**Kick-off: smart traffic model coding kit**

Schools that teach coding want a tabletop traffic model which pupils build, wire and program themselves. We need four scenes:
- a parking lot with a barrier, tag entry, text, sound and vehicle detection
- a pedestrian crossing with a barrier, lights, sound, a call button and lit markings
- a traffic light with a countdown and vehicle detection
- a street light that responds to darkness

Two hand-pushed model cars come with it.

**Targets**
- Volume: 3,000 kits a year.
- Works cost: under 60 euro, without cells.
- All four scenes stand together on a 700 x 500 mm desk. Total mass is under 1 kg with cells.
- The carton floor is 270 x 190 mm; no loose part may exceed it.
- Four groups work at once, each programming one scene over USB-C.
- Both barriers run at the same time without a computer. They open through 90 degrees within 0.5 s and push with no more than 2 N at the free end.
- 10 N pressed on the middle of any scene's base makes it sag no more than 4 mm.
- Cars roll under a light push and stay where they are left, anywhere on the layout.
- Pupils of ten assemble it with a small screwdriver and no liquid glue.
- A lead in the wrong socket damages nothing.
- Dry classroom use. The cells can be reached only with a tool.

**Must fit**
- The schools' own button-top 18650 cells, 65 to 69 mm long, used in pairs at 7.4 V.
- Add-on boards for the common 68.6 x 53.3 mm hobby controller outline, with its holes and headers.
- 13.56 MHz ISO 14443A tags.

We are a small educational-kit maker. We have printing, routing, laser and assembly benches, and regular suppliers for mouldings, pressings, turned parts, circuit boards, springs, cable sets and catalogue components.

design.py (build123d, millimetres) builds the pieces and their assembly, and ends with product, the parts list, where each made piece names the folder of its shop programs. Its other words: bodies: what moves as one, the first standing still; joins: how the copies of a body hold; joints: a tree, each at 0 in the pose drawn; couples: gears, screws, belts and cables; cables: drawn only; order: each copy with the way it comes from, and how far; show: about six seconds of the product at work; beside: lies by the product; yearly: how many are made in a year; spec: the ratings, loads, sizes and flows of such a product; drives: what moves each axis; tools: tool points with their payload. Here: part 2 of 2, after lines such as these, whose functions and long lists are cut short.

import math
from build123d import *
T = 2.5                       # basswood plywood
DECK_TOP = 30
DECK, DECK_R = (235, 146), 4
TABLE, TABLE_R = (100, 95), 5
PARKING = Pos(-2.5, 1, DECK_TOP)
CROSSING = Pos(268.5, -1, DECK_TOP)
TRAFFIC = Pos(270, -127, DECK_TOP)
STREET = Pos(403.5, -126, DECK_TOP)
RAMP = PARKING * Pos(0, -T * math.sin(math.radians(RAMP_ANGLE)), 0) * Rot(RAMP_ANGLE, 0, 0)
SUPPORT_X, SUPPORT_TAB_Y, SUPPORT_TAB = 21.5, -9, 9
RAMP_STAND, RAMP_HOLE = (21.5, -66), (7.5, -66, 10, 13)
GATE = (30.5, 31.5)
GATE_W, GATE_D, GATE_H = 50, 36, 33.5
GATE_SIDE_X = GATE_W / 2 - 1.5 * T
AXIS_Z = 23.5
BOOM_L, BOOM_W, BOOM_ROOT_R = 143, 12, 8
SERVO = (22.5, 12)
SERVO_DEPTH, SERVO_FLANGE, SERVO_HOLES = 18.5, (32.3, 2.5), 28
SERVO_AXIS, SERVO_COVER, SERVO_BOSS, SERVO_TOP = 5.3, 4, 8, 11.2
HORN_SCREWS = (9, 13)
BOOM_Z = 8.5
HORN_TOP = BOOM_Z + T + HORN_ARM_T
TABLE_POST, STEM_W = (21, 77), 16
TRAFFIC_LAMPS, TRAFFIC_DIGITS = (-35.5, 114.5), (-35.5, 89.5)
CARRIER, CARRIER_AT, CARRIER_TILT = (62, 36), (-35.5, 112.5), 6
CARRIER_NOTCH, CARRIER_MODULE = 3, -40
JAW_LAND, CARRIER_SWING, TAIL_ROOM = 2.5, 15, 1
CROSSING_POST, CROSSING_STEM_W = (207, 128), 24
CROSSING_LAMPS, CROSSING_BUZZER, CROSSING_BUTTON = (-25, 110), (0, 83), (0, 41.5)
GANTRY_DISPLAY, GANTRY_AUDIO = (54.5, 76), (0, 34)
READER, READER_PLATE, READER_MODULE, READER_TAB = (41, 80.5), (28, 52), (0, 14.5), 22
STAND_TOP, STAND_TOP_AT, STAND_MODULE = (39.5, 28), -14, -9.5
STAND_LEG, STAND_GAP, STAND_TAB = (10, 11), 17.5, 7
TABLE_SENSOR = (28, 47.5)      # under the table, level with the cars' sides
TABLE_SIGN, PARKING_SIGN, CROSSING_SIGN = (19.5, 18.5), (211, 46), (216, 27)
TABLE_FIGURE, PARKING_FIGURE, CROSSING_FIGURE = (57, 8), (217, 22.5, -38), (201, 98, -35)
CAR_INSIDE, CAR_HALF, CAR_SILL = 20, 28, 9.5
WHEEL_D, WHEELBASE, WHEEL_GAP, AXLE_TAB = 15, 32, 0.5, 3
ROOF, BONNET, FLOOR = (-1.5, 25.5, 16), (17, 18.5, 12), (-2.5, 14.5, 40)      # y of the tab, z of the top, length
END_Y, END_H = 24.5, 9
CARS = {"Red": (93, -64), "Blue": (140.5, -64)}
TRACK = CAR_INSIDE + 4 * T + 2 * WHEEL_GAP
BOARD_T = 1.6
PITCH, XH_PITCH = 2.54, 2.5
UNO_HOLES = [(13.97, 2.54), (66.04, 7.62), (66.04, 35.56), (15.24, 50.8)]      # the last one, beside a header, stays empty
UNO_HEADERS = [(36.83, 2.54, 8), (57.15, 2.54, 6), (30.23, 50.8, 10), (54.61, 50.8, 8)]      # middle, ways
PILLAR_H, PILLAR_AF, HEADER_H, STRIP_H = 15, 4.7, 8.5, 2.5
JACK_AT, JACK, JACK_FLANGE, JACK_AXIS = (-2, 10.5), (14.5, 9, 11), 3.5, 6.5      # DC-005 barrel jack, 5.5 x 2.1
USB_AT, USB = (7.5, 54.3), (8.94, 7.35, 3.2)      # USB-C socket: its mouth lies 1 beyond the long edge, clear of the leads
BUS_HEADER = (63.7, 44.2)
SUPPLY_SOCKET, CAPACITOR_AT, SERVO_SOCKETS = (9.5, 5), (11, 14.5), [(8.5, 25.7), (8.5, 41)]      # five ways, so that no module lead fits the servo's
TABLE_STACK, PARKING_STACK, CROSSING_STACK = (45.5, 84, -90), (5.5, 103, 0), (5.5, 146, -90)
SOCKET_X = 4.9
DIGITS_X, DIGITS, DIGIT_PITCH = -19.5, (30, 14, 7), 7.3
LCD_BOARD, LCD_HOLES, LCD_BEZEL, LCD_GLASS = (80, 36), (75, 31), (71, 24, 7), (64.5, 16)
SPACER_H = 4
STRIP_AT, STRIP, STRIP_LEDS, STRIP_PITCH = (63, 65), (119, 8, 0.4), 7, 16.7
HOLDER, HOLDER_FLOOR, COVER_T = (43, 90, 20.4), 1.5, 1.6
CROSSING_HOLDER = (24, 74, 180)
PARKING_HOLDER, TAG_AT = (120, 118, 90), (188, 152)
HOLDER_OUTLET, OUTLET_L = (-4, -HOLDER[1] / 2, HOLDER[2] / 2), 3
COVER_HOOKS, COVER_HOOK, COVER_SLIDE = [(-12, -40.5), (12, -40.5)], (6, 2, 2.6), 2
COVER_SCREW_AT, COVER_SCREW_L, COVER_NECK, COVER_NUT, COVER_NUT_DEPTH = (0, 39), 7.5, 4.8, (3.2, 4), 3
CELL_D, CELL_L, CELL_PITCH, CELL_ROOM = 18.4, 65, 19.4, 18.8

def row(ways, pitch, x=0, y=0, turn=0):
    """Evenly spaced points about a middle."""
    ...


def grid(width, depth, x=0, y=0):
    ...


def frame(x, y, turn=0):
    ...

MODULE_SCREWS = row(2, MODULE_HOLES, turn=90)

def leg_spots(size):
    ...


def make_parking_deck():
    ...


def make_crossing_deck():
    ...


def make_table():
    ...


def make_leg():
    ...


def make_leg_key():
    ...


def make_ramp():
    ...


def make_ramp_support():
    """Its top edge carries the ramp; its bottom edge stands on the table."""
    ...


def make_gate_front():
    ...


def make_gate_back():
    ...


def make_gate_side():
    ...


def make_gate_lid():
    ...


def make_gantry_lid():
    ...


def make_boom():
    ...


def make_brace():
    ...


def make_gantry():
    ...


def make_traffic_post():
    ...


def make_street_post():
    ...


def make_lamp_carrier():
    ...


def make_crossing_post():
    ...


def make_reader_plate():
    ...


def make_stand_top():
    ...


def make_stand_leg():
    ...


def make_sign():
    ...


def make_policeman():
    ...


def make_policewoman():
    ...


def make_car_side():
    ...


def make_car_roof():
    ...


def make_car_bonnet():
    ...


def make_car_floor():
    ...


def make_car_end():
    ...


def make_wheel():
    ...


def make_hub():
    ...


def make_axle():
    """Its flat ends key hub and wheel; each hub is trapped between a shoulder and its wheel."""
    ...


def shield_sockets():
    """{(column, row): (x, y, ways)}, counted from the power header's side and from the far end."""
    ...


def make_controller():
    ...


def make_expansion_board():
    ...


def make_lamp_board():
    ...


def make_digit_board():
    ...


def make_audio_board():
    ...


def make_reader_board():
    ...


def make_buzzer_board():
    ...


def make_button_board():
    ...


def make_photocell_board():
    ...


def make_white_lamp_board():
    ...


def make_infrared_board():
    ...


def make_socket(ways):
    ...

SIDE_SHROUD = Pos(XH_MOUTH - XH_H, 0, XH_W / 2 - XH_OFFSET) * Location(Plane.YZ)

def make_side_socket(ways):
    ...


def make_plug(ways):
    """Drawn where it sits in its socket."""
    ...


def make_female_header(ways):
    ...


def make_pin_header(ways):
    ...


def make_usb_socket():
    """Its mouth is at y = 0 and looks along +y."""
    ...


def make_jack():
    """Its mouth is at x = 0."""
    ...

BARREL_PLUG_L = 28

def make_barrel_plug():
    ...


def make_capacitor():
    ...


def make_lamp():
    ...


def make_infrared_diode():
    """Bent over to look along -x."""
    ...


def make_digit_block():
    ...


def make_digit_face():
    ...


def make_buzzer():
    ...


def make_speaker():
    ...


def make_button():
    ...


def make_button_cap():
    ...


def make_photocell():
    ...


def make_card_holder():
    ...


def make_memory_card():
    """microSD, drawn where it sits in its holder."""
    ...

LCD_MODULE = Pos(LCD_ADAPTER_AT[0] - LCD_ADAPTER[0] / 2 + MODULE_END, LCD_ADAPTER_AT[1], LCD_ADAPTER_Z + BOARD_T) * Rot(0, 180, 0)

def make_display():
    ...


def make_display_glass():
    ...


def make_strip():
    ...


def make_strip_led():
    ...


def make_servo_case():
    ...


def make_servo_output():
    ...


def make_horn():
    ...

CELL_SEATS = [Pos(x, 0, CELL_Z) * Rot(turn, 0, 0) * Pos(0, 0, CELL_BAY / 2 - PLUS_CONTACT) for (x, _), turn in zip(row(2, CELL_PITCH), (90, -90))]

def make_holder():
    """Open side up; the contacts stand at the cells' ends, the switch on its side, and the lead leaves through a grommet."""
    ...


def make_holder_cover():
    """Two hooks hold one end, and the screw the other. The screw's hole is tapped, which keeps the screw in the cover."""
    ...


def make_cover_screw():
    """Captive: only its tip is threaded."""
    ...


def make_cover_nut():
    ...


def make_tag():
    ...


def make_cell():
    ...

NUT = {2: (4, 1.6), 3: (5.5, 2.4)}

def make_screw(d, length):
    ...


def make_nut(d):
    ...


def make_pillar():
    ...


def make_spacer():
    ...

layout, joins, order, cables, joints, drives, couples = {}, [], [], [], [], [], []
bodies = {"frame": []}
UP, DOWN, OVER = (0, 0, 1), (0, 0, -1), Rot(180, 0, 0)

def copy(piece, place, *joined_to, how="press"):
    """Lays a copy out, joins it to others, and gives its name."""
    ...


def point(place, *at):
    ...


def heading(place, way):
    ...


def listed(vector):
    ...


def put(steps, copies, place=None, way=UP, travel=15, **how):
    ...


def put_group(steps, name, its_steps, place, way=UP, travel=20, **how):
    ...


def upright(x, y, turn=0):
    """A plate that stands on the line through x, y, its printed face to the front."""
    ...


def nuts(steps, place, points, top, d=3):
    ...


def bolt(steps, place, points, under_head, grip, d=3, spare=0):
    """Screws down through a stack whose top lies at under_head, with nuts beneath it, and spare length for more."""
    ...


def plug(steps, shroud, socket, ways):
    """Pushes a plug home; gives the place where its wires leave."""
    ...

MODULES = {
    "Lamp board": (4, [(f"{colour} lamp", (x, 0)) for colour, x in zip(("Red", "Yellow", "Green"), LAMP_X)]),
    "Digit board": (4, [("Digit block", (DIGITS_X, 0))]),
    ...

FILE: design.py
def module(steps, piece, place, spacers=0, bolted=True):
    """Builds a module, screws it to the wood that it lies on, and plugs its lead in."""
    for _ in range(spacers):
        put(steps, [copy("Spacer", place * Pos(*at)) for at in MODULE_SCREWS], place)
        place = place * Pos(0, 0, SPACER_H)
    (ways, parts), top, own = MODULES[piece], place * Pos(0, 0, BOARD_T), []
    board = copy(piece, place)
    put(own, [board])
    for name, at in parts:
        unit = [copy(name, top * Pos(*at), board, how="solder")]
        if name == "Digit block":
            unit.append(copy("Digit face", top * Pos(*at, DIGITS[2])))
        if name == "Button":
            unit.append(copy("Button cap", top * Pos(*at)))
        put(own, unit, place)
        if name == "Card holder":
            put(own, [copy("Memory card", top * Pos(*at), *unit)], place, (-1, 0, 0))
    socket = copy(f"Side socket {ways}", top * Pos(SOCKET_X, 0), board, how="solder")
    put(own, [socket], place)
    wires = plug(own, top * Pos(SOCKET_X, 0) * SIDE_SHROUD, socket, ways)
    put_group(steps, board.lower(), own, place)
    if bolted:
        bolt(steps, place, MODULE_SCREWS, BOARD_T, BOARD_T + T + SPACER_H * spacers)
    return wires


def deck_on_legs(steps, piece, scene, size):
    deck = copy(piece, scene * Pos(0, 0, -T))
    put(steps, [deck])
    for x, y in leg_spots(size):
        spot = scene * frame(x, y, 180 * (y > size[1] / 2))
        leg = copy("Leg", spot * Pos(0, 0, -T) * upright(0, 0), deck)
        put(steps, [leg], spot, DOWN)
        put(steps, [copy("Leg key", spot * Pos(0, -T / 2), leg)], spot, (0, -1, 0), 8)
    return deck


def controller_stack(steps, place, sockets, servo=False, barrel=False):
    """Controller and expansion board on their pillars. Gives the wire ends: the barrel plug, the sockets named, servo."""
    feet, low = UNO_HOLES[:3], place * Pos(0, 0, PILLAR_H)
    put(steps, [copy("Pillar", place * Pos(*at) * Rot(0, 0, 30)) for at in feet], place)
    put(steps, [copy("Screw M3x8", place * Pos(*at, -T) * OVER) for at in feet], place, DOWN, 12)

    own, top = [], low * Pos(0, 0, BOARD_T)
    board = copy("Controller", low)
    put(own, [board])
    females = [copy(f"Female header {ways}", top * Pos(x, y), board, how="solder") for x, y, ways in UNO_HEADERS]
    jack = copy("Jack", top * Pos(*JACK_AT), board, how="solder")
    put(own, [*females, jack, copy("USB socket", top * Pos(*USB_AT), board, how="solder")], place)
    put(own, [copy("Bus header", top * frame(*BUS_HEADER, 90), board, how="solder")], place)
    put_group(steps, board.lower(), own, place)
    put(steps, [copy("Screw M3x8", top * Pos(*at)) for at in feet], place, UP, 12)
    mouth = top * Pos(*JACK_AT, JACK_AXIS) * Rot(0, -90, 0)

    own, high = [], top * Pos(0, 0, HEADER_H + STRIP_H)
    board, top = copy("Expansion board", high), high * Pos(0, 0, BOARD_T)
    put(own, [board])
    males = [copy(f"Pin header {ways}", high * Pos(x, y) * OVER, board, how="solder") for x, y, ways in UNO_HEADERS]
    joins.extend([*pair, "press"] for pair in zip(males, females))
    put(own, males, place, DOWN)
    spots = {key: (top * frame(x, y, 90), ways) for key, (x, y, ways) in (shield_sockets() | {"supply": (*SUPPLY_SOCKET, 2)}).items()}
    names = {key: copy(f"Socket {ways}", spot, board, how="solder") for key, (spot, ways) in spots.items()}
    servo_sockets = [copy("Socket 5", top * frame(*at, 90), board, how="solder") for at in SERVO_SOCKETS]
    put(own, [*names.values(), *servo_sockets, copy("Capacitor", top * Pos(*CAPACITOR_AT), board, how="solder")], place)
    put_group(steps, board.lower(), own, place)

    ends = [plug(steps, spots[key][0], names[key], spots[key][1]) for key in sockets]
    if barrel:
        put(steps, [copy("Barrel plug", mouth, jack)], mouth)
        ends.insert(0, mouth * Pos(0, 0, BARREL_PLUG_L) * Rot(0, 0, 90))
    if servo:
        ends.append(plug(steps, top * frame(*SERVO_SOCKETS[1], 90), servo_sockets[1], 5))
    return ends


def gate(steps, name, scene, deck, lid_piece):
    """Gate box, servo and boom. Gives the lid, and the place where the servo's lead leaves its case."""
    box, own = scene * Pos(*GATE), []
    back = copy("Gate back", box * upright(0, (GATE_D - T) / 2, 180))
    servo = box * Pos(0, GATE_D / 2 - T, AXIS_Z) * Rot(-90, 0, 0)
    axis = servo * Pos(SERVO_AXIS, 0)
    case, output = copy("Servo case", servo), copy("Servo output", axis)
    put(own, [back])
    put(own, [case, output], servo, DOWN)
    bolt(own, servo, row(2, SERVO_HOLES), T, T + SERVO_FLANGE[1], d=2)
    sides = [copy("Gate side", box * upright(side * GATE_SIDE_X, 0, side * 90), back, deck) for side in (-1, 1)]
    put(own, sides, box, (0, -1, 0))
    put(own, [copy("Gate front", box * upright(0, -(GATE_D - T) / 2), *sides)], box, (0, -1, 0))

    arm = []
    horn, boom = copy("Horn", axis, output), copy("Boom", axis * Pos(0, 0, BOOM_Z + T) * OVER)
    ties = [copy("Horn screw", axis * Pos(x, 0, BOOM_Z) * OVER) for x in HORN_SCREWS]
    centre = copy("Screw M2x5", axis * Pos(0, 0, HORN_TOP - 0.5))
    put(arm, [boom])
    put(arm, [horn], axis)
    put(arm, ties, axis, DOWN, 8)
    put_group(own, f"{name} arm", arm, axis)
    put(own, [centre], axis, UP, 8)
    put_group(steps, f"{name} box", own, box)
    lid = copy(lid_piece, box * Pos(0, 0, GATE_H), *sides)
    put(steps, [lid], box)

    bodies[name] = [output, horn, boom, *ties, centre]
    joints.append({"name": name, "type": "hinge", "on": "frame", "moves": name, "at": listed(point(axis, 0, 0, SERVO_BOSS / 2)),
                   "axis": listed(heading(axis, DOWN)), "range": [0, 90]})
    drives.append({"joint": name, "by": [case, output], "rated": 0.05, "peak": 0.16, "speed": 500})
    return lid, servo * Pos(SERVO[0] / 2, 0, 3 - SERVO_DEPTH) * Location(Plane.YZ)


def post_on_brace(steps, piece, base, ground):
    """Stands the brace. Gives the post's place and the steps of its own group, which the caller fills and puts."""
    brace = copy("Brace", base * upright(0, 0, 90), ground)
    put(steps, [brace], base)
    own = []
    put(own, [copy(piece, base * upright(0, 0), ground, brace)])
    return base * upright(0, 0), own


def on_face(plate, at, turn=0):
    return plate * Pos(*at, T) * Rot(0, 0, turn)


def sensor_stand(steps, base, ground):
    legs = [copy("Stand leg", base * upright(*at), ground) for at in row(2, STAND_GAP, turn=90)]
    put(steps, legs, base)
    own, plate = [], base * Pos(0, 0, STAND_LEG[1])
    top = copy("Stand top", plate, *legs)
    put(own, [top])
    wires = module(own, "Infrared board", on_face(plate, (STAND_MODULE, 0)))
    put_group(steps, top.lower(), own, base)
    return wires


def scenery(steps, scene, deck, sign_at, figure, figure_at):
    put(steps, [copy("Sign", scene * upright(*sign_at), deck), copy(figure, scene * upright(*figure_at), deck)], scene)


def car(colour, place):
    steps, name = [], f"{colour.lower()} car"
    flanks = [place * upright(side * (CAR_INSIDE + T) / 2, 0, 90) for side in (-1, 1)]
    sides = [copy(f"{colour} car side", flank) for flank in flanks]
    panels = [copy(f"{colour} car {kind}", place * Pos(0, y, top - T), *sides) for kind, (y, top, _) in (("floor", FLOOR), ("roof", ROOF), ("bonnet", BONNET))]
    ends = [copy(f"{colour} car end", place * Pos(0, 0, CAR_SILL + END_H / 2) * upright(0, side * END_Y, 90 + side * 90), *sides) for side in (-1, 1)]
    put(steps, sides[:1])
    for panel in panels + ends:
        put(steps, [panel], place, (1, 0, 0), 6)
    put(steps, sides[1:], place, (1, 0, 0), 6)
    bodies[name] = sides + panels + ends
    joints.append({"name": name, "type": "slide", "on": "frame", "moves": name, "at": listed(place.position),
                   "axis": listed(heading(place, (0, 1, 0))), "range": [-45, 45], "loose": True})
    for end, (_, y) in zip(("rear", "front"), row(2, WHEELBASE, turn=90)):
        middle, joint, own = place * Pos(0, y, WHEEL_D / 2) * Rot(0, 90, 0), f"{name} {end} axle", []
        axle = copy("Axle", middle * Rot(0, -90, 0) * Pos(0, 0, -T / 2))
        discs = [copy(piece, middle * flip * Pos(0, 0, TRACK / 2 - layer * T), axle) for flip in (Pos(), OVER) for piece, layer in (("Hub", 2), ("Wheel", 1))]
        put(own, [axle])
        for disc in discs[:2]:
            put(own, [disc], middle, UP, 8)
        put_group(steps, joint, own, middle, UP, TRACK)
        for disc in discs[2:]:
            put(steps, [disc], middle, DOWN, 8)
        bodies[joint] = [axle, *discs]
        joints.append({"name": joint, "type": "hinge", "on": name, "moves": joint, "at": listed(middle.position), "axis": listed(heading(middle, UP))})
        couples.append({"follows": joint, "drive": name, "friction": True, "between": [discs[-1], "Ramp-1"]})
    put_group(order, name, steps, place, UP, 40)


# ---------------------------------------------------------------- leads
CORE_D = 1.3
BLACK, SERVO_COLOURS = "black rubber", ("#5a3020 rubber", "#d8281e rubber", "#f08a1e rubber")


def lead(start, end, scene, way, colours, start_pitch=XH_PITCH, end_pitch=XH_PITCH, ease=(5, 5), cross=None):
    """A flat ribbon, core by core, from one row of terminals to another by points in a scene's frame.
    Its last two cores change places at the point of the way that cross numbers."""
    spine = [start.position, point(start, 0, 0, ease[0]), *[point(scene, *at) for at in way], point(end, 0, 0, ease[1]), end.position]
    chords = [(b - a).normalized() for a, b in zip(spine, spine[1:])]
    spans = [(b - a).length for a, b in zip(spine, spine[1:])]
    blended = [(a * q + b * p).normalized() for a, b, p, q in zip(chords, chords[1:], spans, spans[1:])]
    ahead = [chords[0], chords[0], *blended[1:-1], chords[-1], chords[-1]]
    across = [heading(start, (1, 0, 0))]
    for a, b in zip(ahead, ahead[1:]):
        across.append((across[-1] - (a + b) * (across[-1].dot(b) / (1 + a.dot(b)))).normalized())
    last = heading(end, (1, 0, 0))
    twist = math.atan2(across[-1].cross(last).dot(ahead[-1]), across[-1].dot(last))
    turns = [twist * min(max((sum(spans[:k]) - ease[0]) / (sum(spans) - sum(ease)), 0), 1) for k in range(len(spine))]
    across = [u * math.cos(turn) + t.cross(u) * math.sin(turn) for u, t, turn in zip(across, ahead, turns)]
    pitches = [start_pitch, (2 * start_pitch + CORE_D) / 3, *[CORE_D] * len(way), (2 * end_pitch + CORE_D) / 3, end_pitch]
    cores = [[p + u * (offset * pitch) for p, u, pitch in zip(spine, across, pitches)] for offset, _ in row(len(colours), 1)]
    if cross is not None:
        k, (a, b) = cross + 2, cores[-2:]
        middle, over = (a[k] + b[k]) / 2, ahead[k].cross(across[k]) * CORE_D
        cores[-2:] = [*a[:k], middle + over, *b[k + 1:]], [*b[:k], middle - over, *a[k + 1:]]
    for colour, core in zip(colours, cores):
        cables.append({"d": CORE_D, "finish": colour, "through": [["frame", listed(p), listed(t)] for p, t in zip(core, ahead)]})


TWO, THREE, FOUR = [BLACK] * 2, [BLACK] * 3, [BLACK] * 4


def cell_holder(scene, at, barrel_plug, way):
    """A battery box that lies loose on the table under a deck, cover up. It slides out for charging; its one lead ends in the barrel plug."""
    steps, place = [], scene * Pos(0, 0, -DECK_TOP) * frame(*at)
    top = place * Pos(0, 0, HOLDER[2])
    holder = copy("Cell holder", place)
    put(steps, [holder, copy("Cover nut", top * Pos(*COVER_SCREW_AT, -COVER_NUT_DEPTH), holder)])
    put(steps, [copy("Cell", place * seat * Pos(0, 0, -CELL_L)) for seat in CELL_SEATS], place, UP, 25)
    put(steps, [copy("Holder cover", top)], path=[listed(heading(top, move)) for move in ((0, COVER_SLIDE, 0), (0, 0, 8))])
    put(steps, [copy("Cover screw", top * Pos(*COVER_SCREW_AT, COVER_T))], top, UP, 10)
    put_group(order, holder.lower(), steps, place, (1, 0, 0), 60)
    lead(place * Pos(*HOLDER_OUTLET) * Rot(90, 0, 0) * Pos(0, 0, OUTLET_L), barrel_plug, scene, way, TWO, CORE_D, CORE_D)


# ---------------------------------------------------------------- the four scenes
def crossing():
    steps = []
    deck = deck_on_legs(steps, "Crossing deck", CROSSING, DECK)
    supply, strip_end, buzzer_end, button_end, lamps_end, servo_end = controller_stack(
        steps, CROSSING * frame(*CROSSING_STACK), [(0, 4), (1, 5), (1, 6), (2, 6)], servo=True, barrel=True)
    _, servo = gate(steps, "crossing boom", CROSSING, deck, "Gate lid")
    strip = CROSSING * Pos(*STRIP_AT)
    tape = copy("LED strip", strip, deck, how="glue")
    leds = [copy("Strip LED", strip * Pos(*at, STRIP[2]), tape, how="solder") for at in row(STRIP_LEDS, STRIP_PITCH, STRIP[0] / 2)]
    put(steps, [tape, *leds], strip, UP, 8)
    post, own = post_on_brace(steps, "Crossing post", CROSSING * Pos(*CROSSING_POST), deck)
    lamps = module(own, "Lamp board", on_face(post, CROSSING_LAMPS))
    buzzer = module(own, "Buzzer board", on_face(post, CROSSING_BUZZER, 90))
    button = module(own, "Button board", on_face(post, CROSSING_BUTTON, -90))
    put_group(steps, "crossing post", own, CROSSING)
    scenery(steps, CROSSING, deck, CROSSING_SIGN, "Policewoman", CROSSING_FIGURE)
    put_group(order, "crossing", steps, CROSSING)

    lead(buzzer, buzzer_end, CROSSING, [(205, 139, 110), (206, 142, 109), (203, 137, 74), (197, 137, 23), (192, 138, 0),
                                        (186, 140, -12), (122, 134, -13), (40, 125, -8), (0, 127, -8), (-15, 137, 7),
                                        (-7, 148, 43), (4, 140, 58), (29, 133, 58)], THREE, ease=(3, 5))
    lead(button, button_end, CROSSING, [(203, 119, 11), (187, 122, 11), (185, 134, 10), (186, 138, -1), (180, 139, -8),
                                        (120, 140, -10), (60, 144, -10), (46, 153, -2), (48, 158, 24), (58, 156, 48),
                                        (50, 146, 61), (35, 133, 55)], THREE)
    lead(lamps, lamps_end, CROSSING, [(209, 124, 112), (211, 138, 112), (205, 140, 69), (199, 140, 25), (194, 139, -1),
                                      (187, 139, -15), (120, 134, -19), (60, 142, -17), (36, 152, -6), (36, 156, 24),
                                      (39, 150, 50), (42, 136, 56)], FOUR)
    # the strip's pads are ground, data, 5 V and its socket's pins ground, 5 V, data: two cores cross under the deck
    lead(strip * Pos(0, 0, CORE_D / 2 + STRIP[2]) * Rot(0, -90, 0) * Rot(0, 0, 90), strip_end, CROSSING,
         [(56, 65, -1), (54.5, 65, -4.5), (56, 65, -9.5), (65.5, 66.5, -14.5), (54, 132.5, -21), (33, 132.5, -27.5),
          (21.5, 148, -3.5), (23, 150, 21.5), (25, 146.5, 45.5), (19, 120.5, 57.5)], THREE, start_pitch=1.8, ease=(2.5, 5), cross=4)
    lead(servo, servo_end, CROSSING, [(46, 31, 23.5), (49, 27.5, 23), (49, 23, 22), (47, 19.5, 20.5), (37.5, 22, 4),
                                      (43.5, 21.5, -5.5), (53, 27, -8), (51, 50, -7), (47, 94.5, -5.5), (49, 108, -5),
                                      (53.5, 113.5, -0.5), (62.5, 116, 6), (75, 121.5, 21), (80, 132.5, 42.5),
                                      (75.5, 135, 59.5), (55, 137.5, 60)], SERVO_COLOURS, CORE_D, XH_PITCH, ease=(1.5, 5))
    cell_holder(CROSSING, CROSSING_HOLDER, supply, [(28, 138, -18), (26, 153, -21), (12, 175, -14), (10, 189, 4), (15, 188, 19)])


def parking_lot():
    steps = []
    deck = deck_on_legs(steps, "Parking deck", PARKING, DECK)
    supply, infrared_end, display_end, audio_end, reader_end, servo_end = controller_stack(
        steps, PARKING * frame(*PARKING_STACK), [(1, 1), (2, 1), (2, 2), (2, 4)], servo=True, barrel=True)
    lid, servo = gate(steps, "parking boom", PARKING, deck, "Gantry lid")

    gantry, own = post_on_brace(steps, "Gantry", PARKING * Pos(*GATE, GATE_H + T), lid)
    audio = module(own, "Audio board", on_face(gantry, GANTRY_AUDIO, -90), spacers=1)
    lcd, unit = gantry * Pos(*GANTRY_DISPLAY, -SPACER_H), []
    put(own, [copy("Spacer", lcd * Pos(*at)) for at in grid(*LCD_HOLES)], lcd, DOWN)
    put(unit, [copy("Display", lcd), copy("Display glass", lcd)])
    seat = lcd * LCD_MODULE * Pos(SOCKET_X, 0, BOARD_T)
    socket = copy("Side socket 4", seat, "Display-1", how="solder")
    put(unit, [socket], seat)
    display = plug(unit, seat * SIDE_SHROUD, socket, 4)
    put_group(own, "display", unit, lcd, DOWN)
    bolt(own, lcd, grid(*LCD_HOLES), SPACER_H + T, BOARD_T + SPACER_H + T)
    put_group(steps, "gantry", own, PARKING)

    own, plate = [], PARKING * upright(*READER, 90)
    put(own, [copy("Reader plate", plate, deck)])
    reader = module(own, "Reader board", on_face(plate, READER_MODULE, -90))
    put_group(steps, "reader", own, PARKING)
    scenery(steps, PARKING, deck, PARKING_SIGN, "Policeman", PARKING_FIGURE)
    put_group(order, "parking lot", steps, PARKING)

    steps = []
    ramp = copy("Ramp", RAMP * Pos(0, 0, -T))
    put(steps, [ramp])
    put(steps, [copy("Ramp support", RAMP * Pos(0, 0, -T) * upright(x, 0, 90), ramp) for x in (SUPPORT_X, DECK[0] - SUPPORT_X)], RAMP, DOWN)
    infrared = sensor_stand(steps, RAMP * frame(*RAMP_STAND, 180), ramp)
    put_group(order, "ramp", steps, PARKING, (0, -1, 0))
    for colour, at in CARS.items():
        car(colour, RAMP * Pos(*at))

    lead(display, display_end, PARKING, [(23, 41, 110), (15, 37, 88), (13, 31, 64), (15, 25, 46), (17, 24, 35), (19, 24, -1),
                                         (23, 28, -10), (43, 70, -16), (49, 94, -8), (50, 98, -1), (56, 97, 7), (68, 97, 15),
                                         (87, 105, 33), (92, 121, 42), (80, 136, 51), (66, 142, 52)], FOUR)
    lead(audio, audio_end, PARKING, [(36.5, 19.5, 38), (36.5, 24, 31.5), (29, 27, 15), (28, 26, -2), (32, 29, -15), (53, 70, -17),
                                     (56, 96, -11), (58.5, 101, 2), (63.5, 102, 4.5), (83, 111, 13), (94, 129, 21), (97, 145, 32),
                                     (78, 144, 58), (61, 146, 60)], FOUR)
    lead(reader, reader_end, PARKING, [(29, 81, -12), (18, 79, -13), (10, 82, -1), (4, 87, 13), (-3, 95, 28), (-6, 111, 42),
                                       (1, 127, 54), (16, 136, 60), (32, 141, 55)], FOUR, ease=(3, 5))
    lead(infrared, infrared_end, PARKING, [(5, -66, -14), (7, -64, -21), (12, -56, -25), (25, -51, -25), (31, -34, -24),
                                           (33, 5, -22), (36, 60, -22), (44, 94, -12), (45, 101, -1), (53, 102, 9), (76, 103, 10),
                                           (90, 116, 26), (94, 128, 48), (80, 130, 66), (64, 129, 60)], THREE, ease=(4, 5))
    lead(servo, servo_end, PARKING, [(45.5, 31, 23.5), (48.5, 28, 23.5), (49, 23.5, 22), (47, 19.5, 19.5), (39, 20.5, 8),
                                     (43.5, 23.5, -5), (42.5, 33.5, -9), (37, 72, -8), (30, 135, -10), (26, 156, -7),
                                     (14, 164, 3), (3, 160, 18), (0.5, 149, 37), (-1.5, 143.5, 47), (8, 143.5, 51.5)], SERVO_COLOURS, CORE_D, XH_PITCH, ease=(1.5, 5))
    # the parking lot has a battery box of its own, so that both booms can run at once
    cell_holder(PARKING, PARKING_HOLDER, supply, [(180, 104, -22), (168, 88, -24), (80, 90, -25), (40, 112, -25), (-8, 113.5, -20), (-34, 113.5, -4), (-37, 113.5, 14)])
    put(order, [copy("Tag", PARKING * Pos(*TAG_AT, -DECK_TOP))], PARKING, (0, 1, 0), 30)


def traffic_light():
    steps = []
    table = deck_on_legs(steps, "Table", TRAFFIC, TABLE)
    infrared_end, digits_end, lamps_end = controller_stack(steps, TRAFFIC * frame(*TABLE_STACK), [(0, 4), (2, 4), (2, 6)])
    infrared = module(steps, "Infrared board", TRAFFIC * Pos(*TABLE_SENSOR, -T) * OVER, spacers=2)
    post, own = post_on_brace(steps, "Traffic post", TRAFFIC * Pos(*TABLE_POST), table)
    lamps = module(own, "Lamp board", on_face(post, TRAFFIC_LAMPS))
    digits = module(own, "Digit board", on_face(post, TRAFFIC_DIGITS))
    put_group(steps, "traffic post", own, TRAFFIC)
    scenery(steps, TRAFFIC, table, TABLE_SIGN, "Policewoman", TABLE_FIGURE)
    put_group(order, "traffic light", steps, TRAFFIC)

    lead(lamps, lamps_end, TRAFFIC, [(15, 72.5, 112.5), (19, 77.5, 108.5), (22, 83, 107.5), (43, 82.5, 82), (60.5, 79.5, 62),
                                     (81.5, 72, 57.5)], FOUR)
    lead(digits, digits_end, TRAFFIC, [(15, 72, 92), (19, 78, 98), (22, 86, 96), (34, 88, 77), (33, 88, 35), (37, 84, 10),
                                       (56, 74, 6), (88, 60, 6), (101, 42, 7), (103, 18, 9), (99, 12, 30), (90, 30, 53),
                                       (86, 47, 58)], FOUR)
    lead(infrared, infrared_end, TRAFFIC, [(55, 50, -15), (58, 57, -14), (54, 64, -13), (44, 68, -10.5), (30, 67, -1.5),
                                           (30.5, 63.5, 9), (35, 57, 30), (38.5, 48.5, 54), (54.5, 54.5, 57.5)], THREE, ease=(3.5, 5))


def street_light():
    steps = []
    table = deck_on_legs(steps, "Table", STREET, TABLE)
    photocell_end, lamp_end = controller_stack(steps, STREET * frame(*TABLE_STACK), [(0, 4), (1, 6)])
    post, own = post_on_brace(steps, "Street post", STREET * Pos(*TABLE_POST), table)
    head, carrier = [], post * Pos(*CARRIER_AT, T / 2) * Rot(0, 0, -CARRIER_TILT) * Rot(-90, 0, 0)
    put(head, [copy("Lamp carrier", carrier, "Street post-1")])
    seat = on_face(carrier, (CARRIER_MODULE, 0))
    photocell = module(head, "Photocell board", seat, bolted=False)
    # a first pair of nuts holds the lamp off the carrier, so that the two sockets' tails stay 1.3 apart
    stand_off = NUT[3][1]
    bolt(head, seat, MODULE_SCREWS, BOARD_T, BOARD_T + T, spare=stand_off + BOARD_T)
    lamp = module(head, "White lamp board", carrier * Pos(CARRIER_MODULE, 0, -stand_off) * OVER, bolted=False)
    nuts(head, seat, MODULE_SCREWS, -T - stand_off - BOARD_T)
    swing = {"at": listed(point(carrier, -CARRIER_NOTCH - JAW_LAND, 0, T)), "axis": listed(heading(carrier, (0, 1, 0))), "angle": CARRIER_SWING}
    put_group(own, "lamp head", head, carrier * Rot(0, CARRIER_SWING, 0), (-1, 0, 0), turn=swing)
    put_group(steps, "street post", own, STREET)
    scenery(steps, STREET, table, TABLE_SIGN, "Policeman", TABLE_FIGURE)
    put_group(order, "street light", steps, STREET)

    lead(photocell, photocell_end, STREET, [(-22, 72.5, 121), (-4, 72.5, 118), (14, 73, 112), (21, 77, 106), (28, 84, 92),
                                            (34, 84, 60), (37, 81, 25), (34, 72, 8), (31, 68, -1), (37, 66, -10), (80, 62, -12),
                                            (108, 63, -6), (123, 68, 17), (120, 72, 39), (100, 76, 53), (76, 73, 57),
                                            (62, 61, 55)], THREE)
    lead(lamp, lamp_end, STREET, [(-22, 71, 106), (4, 71, 104), (16, 73, 103), (21, 78, 101), (26, 83, 89), (28, 84, 60),
                                  (31, 83, 25), (40, 86, 12), (52, 90, 18), (59, 86, 42), (68, 76, 55)], THREE)


parking_lot()
crossing()
traffic_light()
street_light()


def placed(piece, shape):
    return [place * shape for place in layout[piece]]


if __name__ == "__main__":
    assembly = Compound(children=[
        *placed("Parking deck", make_parking_deck()),  # Parking deck
        *placed("Crossing deck", make_crossing_deck()),  # Crossing deck
        *placed("Table", make_table()),  # Table
        *placed("Leg", make_leg()),  # Leg
        *placed("Leg key", make_leg_key()),  # Leg key
        *placed("Ramp", make_ramp()),  # Ramp
        *placed("Ramp support", make_ramp_support()),  # Ramp support
        *placed("Brace", make_brace()),  # Brace
        *placed("Reader plate", make_reader_plate()),  # Reader plate
        *placed("Stand top", make_stand_top()),  # Stand top
        *placed("Stand leg", make_stand_leg()),  # Stand leg
        *placed("Gate front", make_gate_front()),  # Gate front
        *placed("Gate back", make_gate_back()),  # Gate back
        *placed("Gate side", make_gate_side()),  # Gate side
        *placed("Gate lid", make_gate_lid()),  # Gate lid
        *placed("Gantry lid", make_gantry_lid()),  # Gantry lid
        *placed("Boom", make_boom()),  # Boom
        *placed("Gantry", make_gantry()),  # Gantry
        *placed("Traffic post", make_traffic_post()),  # Traffic post
        *placed("Street post", make_street_post()),  # Street post
        *placed("Lamp carrier", make_lamp_carrier()),  # Lamp carrier
        *placed("Crossing post", make_crossing_post()),  # Crossing post
        *placed("Sign", make_sign()),  # Sign
        *placed("Policeman", make_policeman()),  # Policeman
        *placed("Policewoman", make_policewoman()),  # Policewoman
        *placed("Wheel", make_wheel()),  # Wheel
        *placed("Hub", make_hub()),  # Hub
        *placed("Axle", make_axle()),  # Axle
        *placed("Red car side", make_car_side()),  # Red car side
        *placed("Red car floor", make_car_floor()),  # Red car floor
        *placed("Red car roof", make_car_roof()),  # Red car roof
        *placed("Red car bonnet", make_car_bonnet()),  # Red car bonnet
        *placed("Red car end", make_car_end()),  # Red car end
        *placed("Blue car side", make_car_side()),  # Blue car side
        *placed("Blue car floor", make_car_floor()),  # Blue car floor
        *placed("Blue car roof", make_car_roof()),  # Blue car roof
        *placed("Blue car bonnet", make_car_bonnet()),  # Blue car bonnet
        *placed("Blue car end", make_car_end()),  # Blue car end
        *placed("Controller", make_controller()),  # Controller
        *placed("Expansion board", make_expansion_board()),  # Expansion board
        *placed("Lamp board", make_lamp_board()),  # Lamp board
        *placed("Digit board", make_digit_board()),  # Digit board
        *placed("Audio board", make_audio_board()),  # Audio board
        *placed("Reader board", make_reader_board()),  # Reader board
        *placed("Buzzer board", make_buzzer_board()),  # Buzzer board
        *placed("Button board", make_button_board()),  # Button board
        *placed("Photocell board", make_photocell_board()),  # Photocell board
        *placed("White lamp board", make_white_lamp_board()),  # White lamp board
        *placed("Infrared board", make_infrared_board()),  # Infrared board
        *placed("Servo case", make_servo_case()),  # Servo case
        *placed("Servo output", make_servo_output()),  # Servo output
        *placed("Horn", make_horn()),  # Horn
        *placed("USB socket", make_usb_socket()),  # USB socket
        *placed("Jack", make_jack()),  # Jack
        *placed("Barrel plug", make_barrel_plug()),  # Barrel plug
        *placed("Capacitor", make_capacitor()),  # Capacitor

        *placed("Digit block", make_digit_block()),  # Digit block
        *placed("Digit face", make_digit_face()),  # Digit face
        *placed("Buzzer", make_buzzer()),  # Buzzer
        *placed("Speaker", make_speaker()),  # Speaker
        *placed("Button", make_button()),  # Button
        *placed("Button cap", make_button_cap()),  # Button cap
        *placed("Photocell", make_photocell()),  # Photocell
        *placed("Card holder", make_card_holder()),  # Card holder
        *placed("Memory card", make_memory_card()),  # Memory card
        *placed("Display", make_display()),  # Display
        *placed("Display glass", make_display_glass()),  # Display glass
        *placed("Strip LED", make_strip_led()),  # Strip LED
        *placed("Cell", make_cell()),  # Cell
        *placed("Pillar", make_pillar()),  # Pillar
        *placed("Spacer", make_spacer()),  # Spacer
        *placed("LED strip", make_strip()),  # LED strip
        *placed("Holder cover", make_holder_cover()),  # Holder cover
        *placed("Cover screw", make_cover_screw()),  # Cover screw
        *placed("Cover nut", make_cover_nut()),  # Cover nut
        *placed("Tag", make_tag()),  # Tag
        *placed("Bus header", make_pin_header(4)),  # Bus header
        *placed("Cell holder", make_holder()),  # Cell holder
        *placed("Red lamp", make_lamp()),  # Red lamp
        *placed("Yellow lamp", make_lamp()),  # Yellow lamp
        *placed("Green lamp", make_lamp()),  # Green lamp
        *placed("Infrared emitter", make_infrared_diode()),  # Infrared emitter
        *placed("Infrared receiver", make_infrared_diode()),  # Infrared receiver
        *placed("Socket 2", make_socket(2)),  # Socket 2
        *placed("Socket 3", make_socket(3)),  # Socket 3
        *placed("Socket 4", make_socket(4)),  # Socket 4
        *placed("Socket 5", make_socket(5)),  # Socket 5
        *placed("Side socket 3", make_side_socket(3)),  # Side socket 3
        *placed("Side socket 4", make_side_socket(4)),  # Side socket 4
        *placed("Plug 3", make_plug(3)),  # Plug 3
        *placed("Plug 4", make_plug(4)),  # Plug 4
        *placed("Plug 5", make_plug(5)),  # Plug 5
        *placed("Female header 6", make_female_header(6)),  # Female header 6
        *placed("Female header 8", make_female_header(8)),  # Female header 8
        *placed("Female header 10", make_female_header(10)),  # Female header 10
        *placed("Pin header 6", make_pin_header(6)),  # Pin header 6
        *placed("Pin header 8", make_pin_header(8)),  # Pin header 8
        *placed("Pin header 10", make_pin_header(10)),  # Pin header 10
        *placed("Screw M2x5", make_screw(2, 5)),  # Screw M2x5
        *placed("Screw M2x8", make_screw(2, 8)),  # Screw M2x8
        *placed("Screw M3x8", make_screw(3, 8)),  # Screw M3x8
        *placed("Screw M3x12", make_screw(3, 12)),  # Screw M3x12
        *placed("Screw M3x16", make_screw(3, 16)),  # Screw M3x16
        *placed("Horn screw", make_screw(1.6, 4)),  # Horn screw
        *placed("Nut M2", make_nut(2)),  # Nut M2
        *placed("Nut M3", make_nut(3)),  # Nut M3
    ])


def cut(piece, finish="plywood", folder=None):
    return {piece: {"folder": (folder or piece).lower().replace(" ", "_"), "material": "plywood", "finish": finish}}


def bought(name, finish, material, grams, **more):
    return {"bought": name, "finish": finish, "material": material, "grams": grams, **more}


def thread(male, d, pitch, start, end):
    return {"male": male, "d": d, "pitch": pitch, "from": [0, 0, start], "to": [0, 0, end]}


NAVY, GREY_BLUE, SKY = "#2b3760 paint", "#9db5d8 paint", "#8ccaf0 paint"
COLOURS = {"Gate front": NAVY, "Gate back": NAVY, "Gate side": NAVY, "Gate lid": NAVY, "Gantry lid": NAVY, "Boom": "#d0202a paint",
           "Gantry": GREY_BLUE, "Traffic post": GREY_BLUE, "Street post": GREY_BLUE, "Lamp carrier": GREY_BLUE, "Crossing post": GREY_BLUE,
           "Sign": "#3352c4 paint", "Policeman": SKY, "Policewoman": SKY, "Wheel": "black paint"}
BARE = ["Parking deck", "Crossing deck", "Table", "Leg", "Leg key", "Ramp", "Ramp support", "Brace", "Reader plate", "Stand top", "Stand leg", "Hub", "Axle"]
CAR_COLOURS = {"Red": "#e83a52 paint", "Blue": "#4a86ec paint"}
SERVO_UNIT = "SG90 micro servo 9 g, 5 V 0.7 A stalled, 0.16 N m, gears 260:1, potentiometer, lead 300 mm long"
HOLDER_UNIT = "battery box 2 x 18650 in series, 7.4 V, for button-top cells 65 to 69 long, with protection board, thermistor, slide switch 3 A and one lead"
DISPLAY_UNIT, DIGIT_UNIT = "1602 character display with I2C adapter, 5 V 30 mA", "3641AS four-digit LED display 0.36 in"
BUTTON_UNIT, STRIP_UNIT = "tactile switch 12 x 12 with cap, 12 V 50 mA", "WS2812B-V5 LED strip, 7 LEDs, self-adhesive, 5 V 0.4 A"

pieces = {}
for name in [*BARE, *COLOURS]:
    pieces |= cut(name, COLOURS.get(name, "plywood"))
for colour, finish in CAR_COLOURS.items():
    for kind in ("side", "floor", "roof", "bonnet", "end"):
        pieces |= cut(f"{colour} car {kind}", finish, f"car {kind}")
for name in ["Controller", "Expansion board", *MODULES]:
    pieces[name] = {"folder": name.lower().replace(" ", "_"), "material": "FR4", "finish": "black plastic"}
pieces |= {
    "Servo case": bought(SERVO_UNIT, "#1c3fa0 plastic", "PC", 8.5),
    "Servo output": bought(SERVO_UNIT, "white plastic", "acetal (POM)", 0.5, threads=[thread(False, 2, 0.4, SERVO_TOP, SERVO_TOP - 6)]),
    "Horn": bought("single-arm horn for SG90, 20 teeth", "white plastic", "PA6", 0.3),
    "Horn screw": bought("pan-head self-tapping screw 1.6 x 4", "nickel", "steel", 0.1, threads=[thread(True, 1.6, -0.6, 0, -4)]),
    "USB socket": bought("USB-C socket, board-mounted, 5 V 3 A", "nickel", "stainless steel 304", 0.8),
    "Bus header": bought("pin header, plug connector 1 x 4, 2.54 pitch, 3 A", "#1c74d8 plastic", "PBT-GF30", 0.24),
    "Jack": bought("DC-005 board-mounted barrel jack 5.5 x 2.1, 3 A", "black plastic", "PBT-GF30", 1.3),
    "Barrel plug": bought("barrel plug 5.5 x 2.1, 3 A, moulded onto its lead", "black rubber", "PVC", 3),
    "Capacitor": bought("electrolytic capacitor 220 uF 16 V, 6.3 x 7.7", "aluminium", "aluminium", 0.4),
    "Digit block": bought(DIGIT_UNIT, "white plastic", "PC", 3),
    "Digit face": bought(DIGIT_UNIT, "black plastic", "PC", 0.1),
    "Buzzer": bought("passive magnetic buzzer 12 mm, 5 V 42 ohm", "black plastic", "PBT-GF30", 1.6),
    "Speaker": bought("speaker 17 mm, 32 ohm 0.5 W", "black plastic", "ABS", 2.5),
    "Button": bought(BUTTON_UNIT, "black plastic", "PA6", 1),
    "Button cap": bought(BUTTON_UNIT, "#1480e0 plastic", "ABS", 0.5),
    "Photocell": bought("GL5528 photoresistor", "#c08a70 plastic", "ceramic", 0.2),
    "Card holder": bought("microSD card holder", "nickel", "stainless steel 304", 0.5),
    "Memory card": bought("microSD card", "black plastic", "PC", 0.25),
    "Display": bought(DISPLAY_UNIT, "black paint", "FR4", 30),
    "Display glass": bought(DISPLAY_UNIT, "#6f74a0 plastic", "glass", 3),
    "LED strip": bought(STRIP_UNIT, "black plastic", "PET", 1),
    "Strip LED": bought(STRIP_UNIT, "white plastic", "PA6", 0.1),
    "Cell holder": bought(HOLDER_UNIT, "black plastic", "ABS", 22),
    "Cover nut": bought(HOLDER_UNIT, "brass", "brass C360", 0.2, threads=[thread(False, 2, 0.4, 0, -COVER_NUT[1])]),
    "Holder cover": bought("cover supplied with the battery holder", "black plastic", "ABS", 6),
    "Cover screw": bought("captive countersunk screw M2, supplied in its cover", "nickel", "steel", 0.15,
                          threads=[thread(True, 2, 0.4, -COVER_NECK, -COVER_SCREW_L)]),
    "Tag": bought("key fob, ISO 14443A, 13.56 MHz, passive", "#1c74d8 plastic", "ABS", 3),
    "Cell": {"bought": "CELL 18650", "grams": 45},
    "Pillar": bought("brass hexagon pillar M3 x 15, tapped through", "brass", "brass C360", 1.5, threads=[thread(False, 3, 0.5, 0, PILLAR_H)]),
    "Spacer": bought("nylon spacer 3.2 x 5.5 x 4", "white plastic", "PA6", 0.1),
    "Infrared emitter": bought("infrared LED 5 mm, 940 nm, 20 mA", "clear", "epoxy", 0.3),
    "Infrared receiver": bought("infrared phototransistor 5 mm", "black plastic", "epoxy", 0.3),
    **{f"{colour} lamp": bought(f"{colour.lower()} LED 5 mm, 20 mA", f"{tint} plastic", "epoxy", 0.3)
       for colour, tint in (("Red", "#e8201c"), ("Yellow", "#e0d040"), ("Green", "#20b868"))},
    **{f"Socket {n}": bought(f"JST B{n}B-XH-A socket, 3 A", "white plastic", "PA6", 0.1 * n) for n in (2, 3, 4, 5)},
    **{f"Side socket {n}": bought(f"JST S{n}B-XH-A socket, 3 A", "white plastic", "PA6", 0.1 * n) for n in (3, 4)},
    **{f"Plug {n}": bought(f"JST XHP-{n} plug, 3 A", "white plastic", "PA6", 0.1 * n) for n in (3, 4, 5)},
    **{f"Female header {n}": bought(f"female header, socket connector 1 x {n}, 2.54 pitch, 3 A", "#1c74d8 plastic", "PBT-GF30", 0.09 * n) for n in (6, 8, 10)},
    **{f"Pin header {n}": bought(f"pin header, plug connector 1 x {n}, 2.54 pitch, 3 A", "black plastic", "PBT-GF30", 0.06 * n) for n in (6, 8, 10)},
    **{name: {"bought": name.replace("Screw", "ISO7045"), "finish": "nickel"} for name in layout if name.startswith("Screw")},
    **{f"Nut M{d}": {"bought": f"ISO4032 M{d}", "finish": "nickel"} for d in NUT},
}

product = {
    "name": "Smart traffic coding kit",
    "yearly": 3000,
    "pieces": pieces,
    "bodies": bodies,
    "joins": joins,
    "joints": joints,
    "drives": drives,
    "couples": couples,
    "tools": [{"on": f"Boom-{k + 1}", "at": listed(point(place, BOOM_L, 0, T / 2)), "payload_kg": 0} for k, place in enumerate(layout["Boom"])],
    # No lead runs between the scenes. Each boom scene has a battery box; the two light scenes run from USB, or take a box's plug in their own jack.
    # Rails of one stack:
    #   7.4 V (6 to 8.4 V), 1.3 A at most, from two cells through the box's switch to the controller's jack. The jack and the expansion board's
    #     spare supply socket each have a resettable 1.5 A fuse and a 3 A blocking diode, so nothing flows back into the cells.
    #   5 V 1 A for the module sockets, and from that 3.3 V 0.5 A for the ESP32: from the controller's step-down converter, or from USB through
    #     a resettable 1.1 A fuse and a 3 A diode. A further diode ahead of the converter keeps USB off the 7.4 V rail.
    #   5 V 1.5 A for the servo sockets alone, from the expansion board's own converter: the box's switch cuts the boom, with or without USB.
    # Every module socket has ground on pin 1 and 5 V on pin 2, so a lead in the wrong socket never puts a supply on a signal.
    # The I2C sockets carry 5 V signals, behind the expansion board's level shifter; the tag reader shifts them back to 3.3 V.
    # Each servo (0.7 A stalled; its driver and potentiometer are inside it): five-way servo socket, pulses from IO25, three-core lead on the middle ways.
    # Parking lot: display and tag reader on the I2C sockets, audio module on the serial socket, infrared sensor on a three-way socket.
    # Crossing: lamps on an I2C socket; buzzer, button and LED strip on three-way sockets. The strip's V5 chips take 3.3 V data.
    # Traffic light: lamps and digits on the I2C sockets, infrared sensor on a three-way socket.
    # Street light: photocell and white lamp on three-way sockets.
    "cables": cables,
    "beside": ["Tag-1"],
    "order": order,
    "show": [
        {"move": {"red car": -40, "blue car": -25}, "seconds": 0.8},
        {"move": {"red car": 10}, "seconds": 0.8},
        {"light": True, "seconds": 0.4},
        {"move": {"parking boom": 90}, "seconds": 1},
        {"move": {"red car": 45, "blue car": 20, "crossing boom": 90}, "seconds": 1.4},
        {"move": {"parking boom": 0, "crossing boom": 0, "red car": 0, "blue car": 0}, "seconds": 1.6},
    ],
    "spec": {"grams": 750, "volts": 7.4},
}
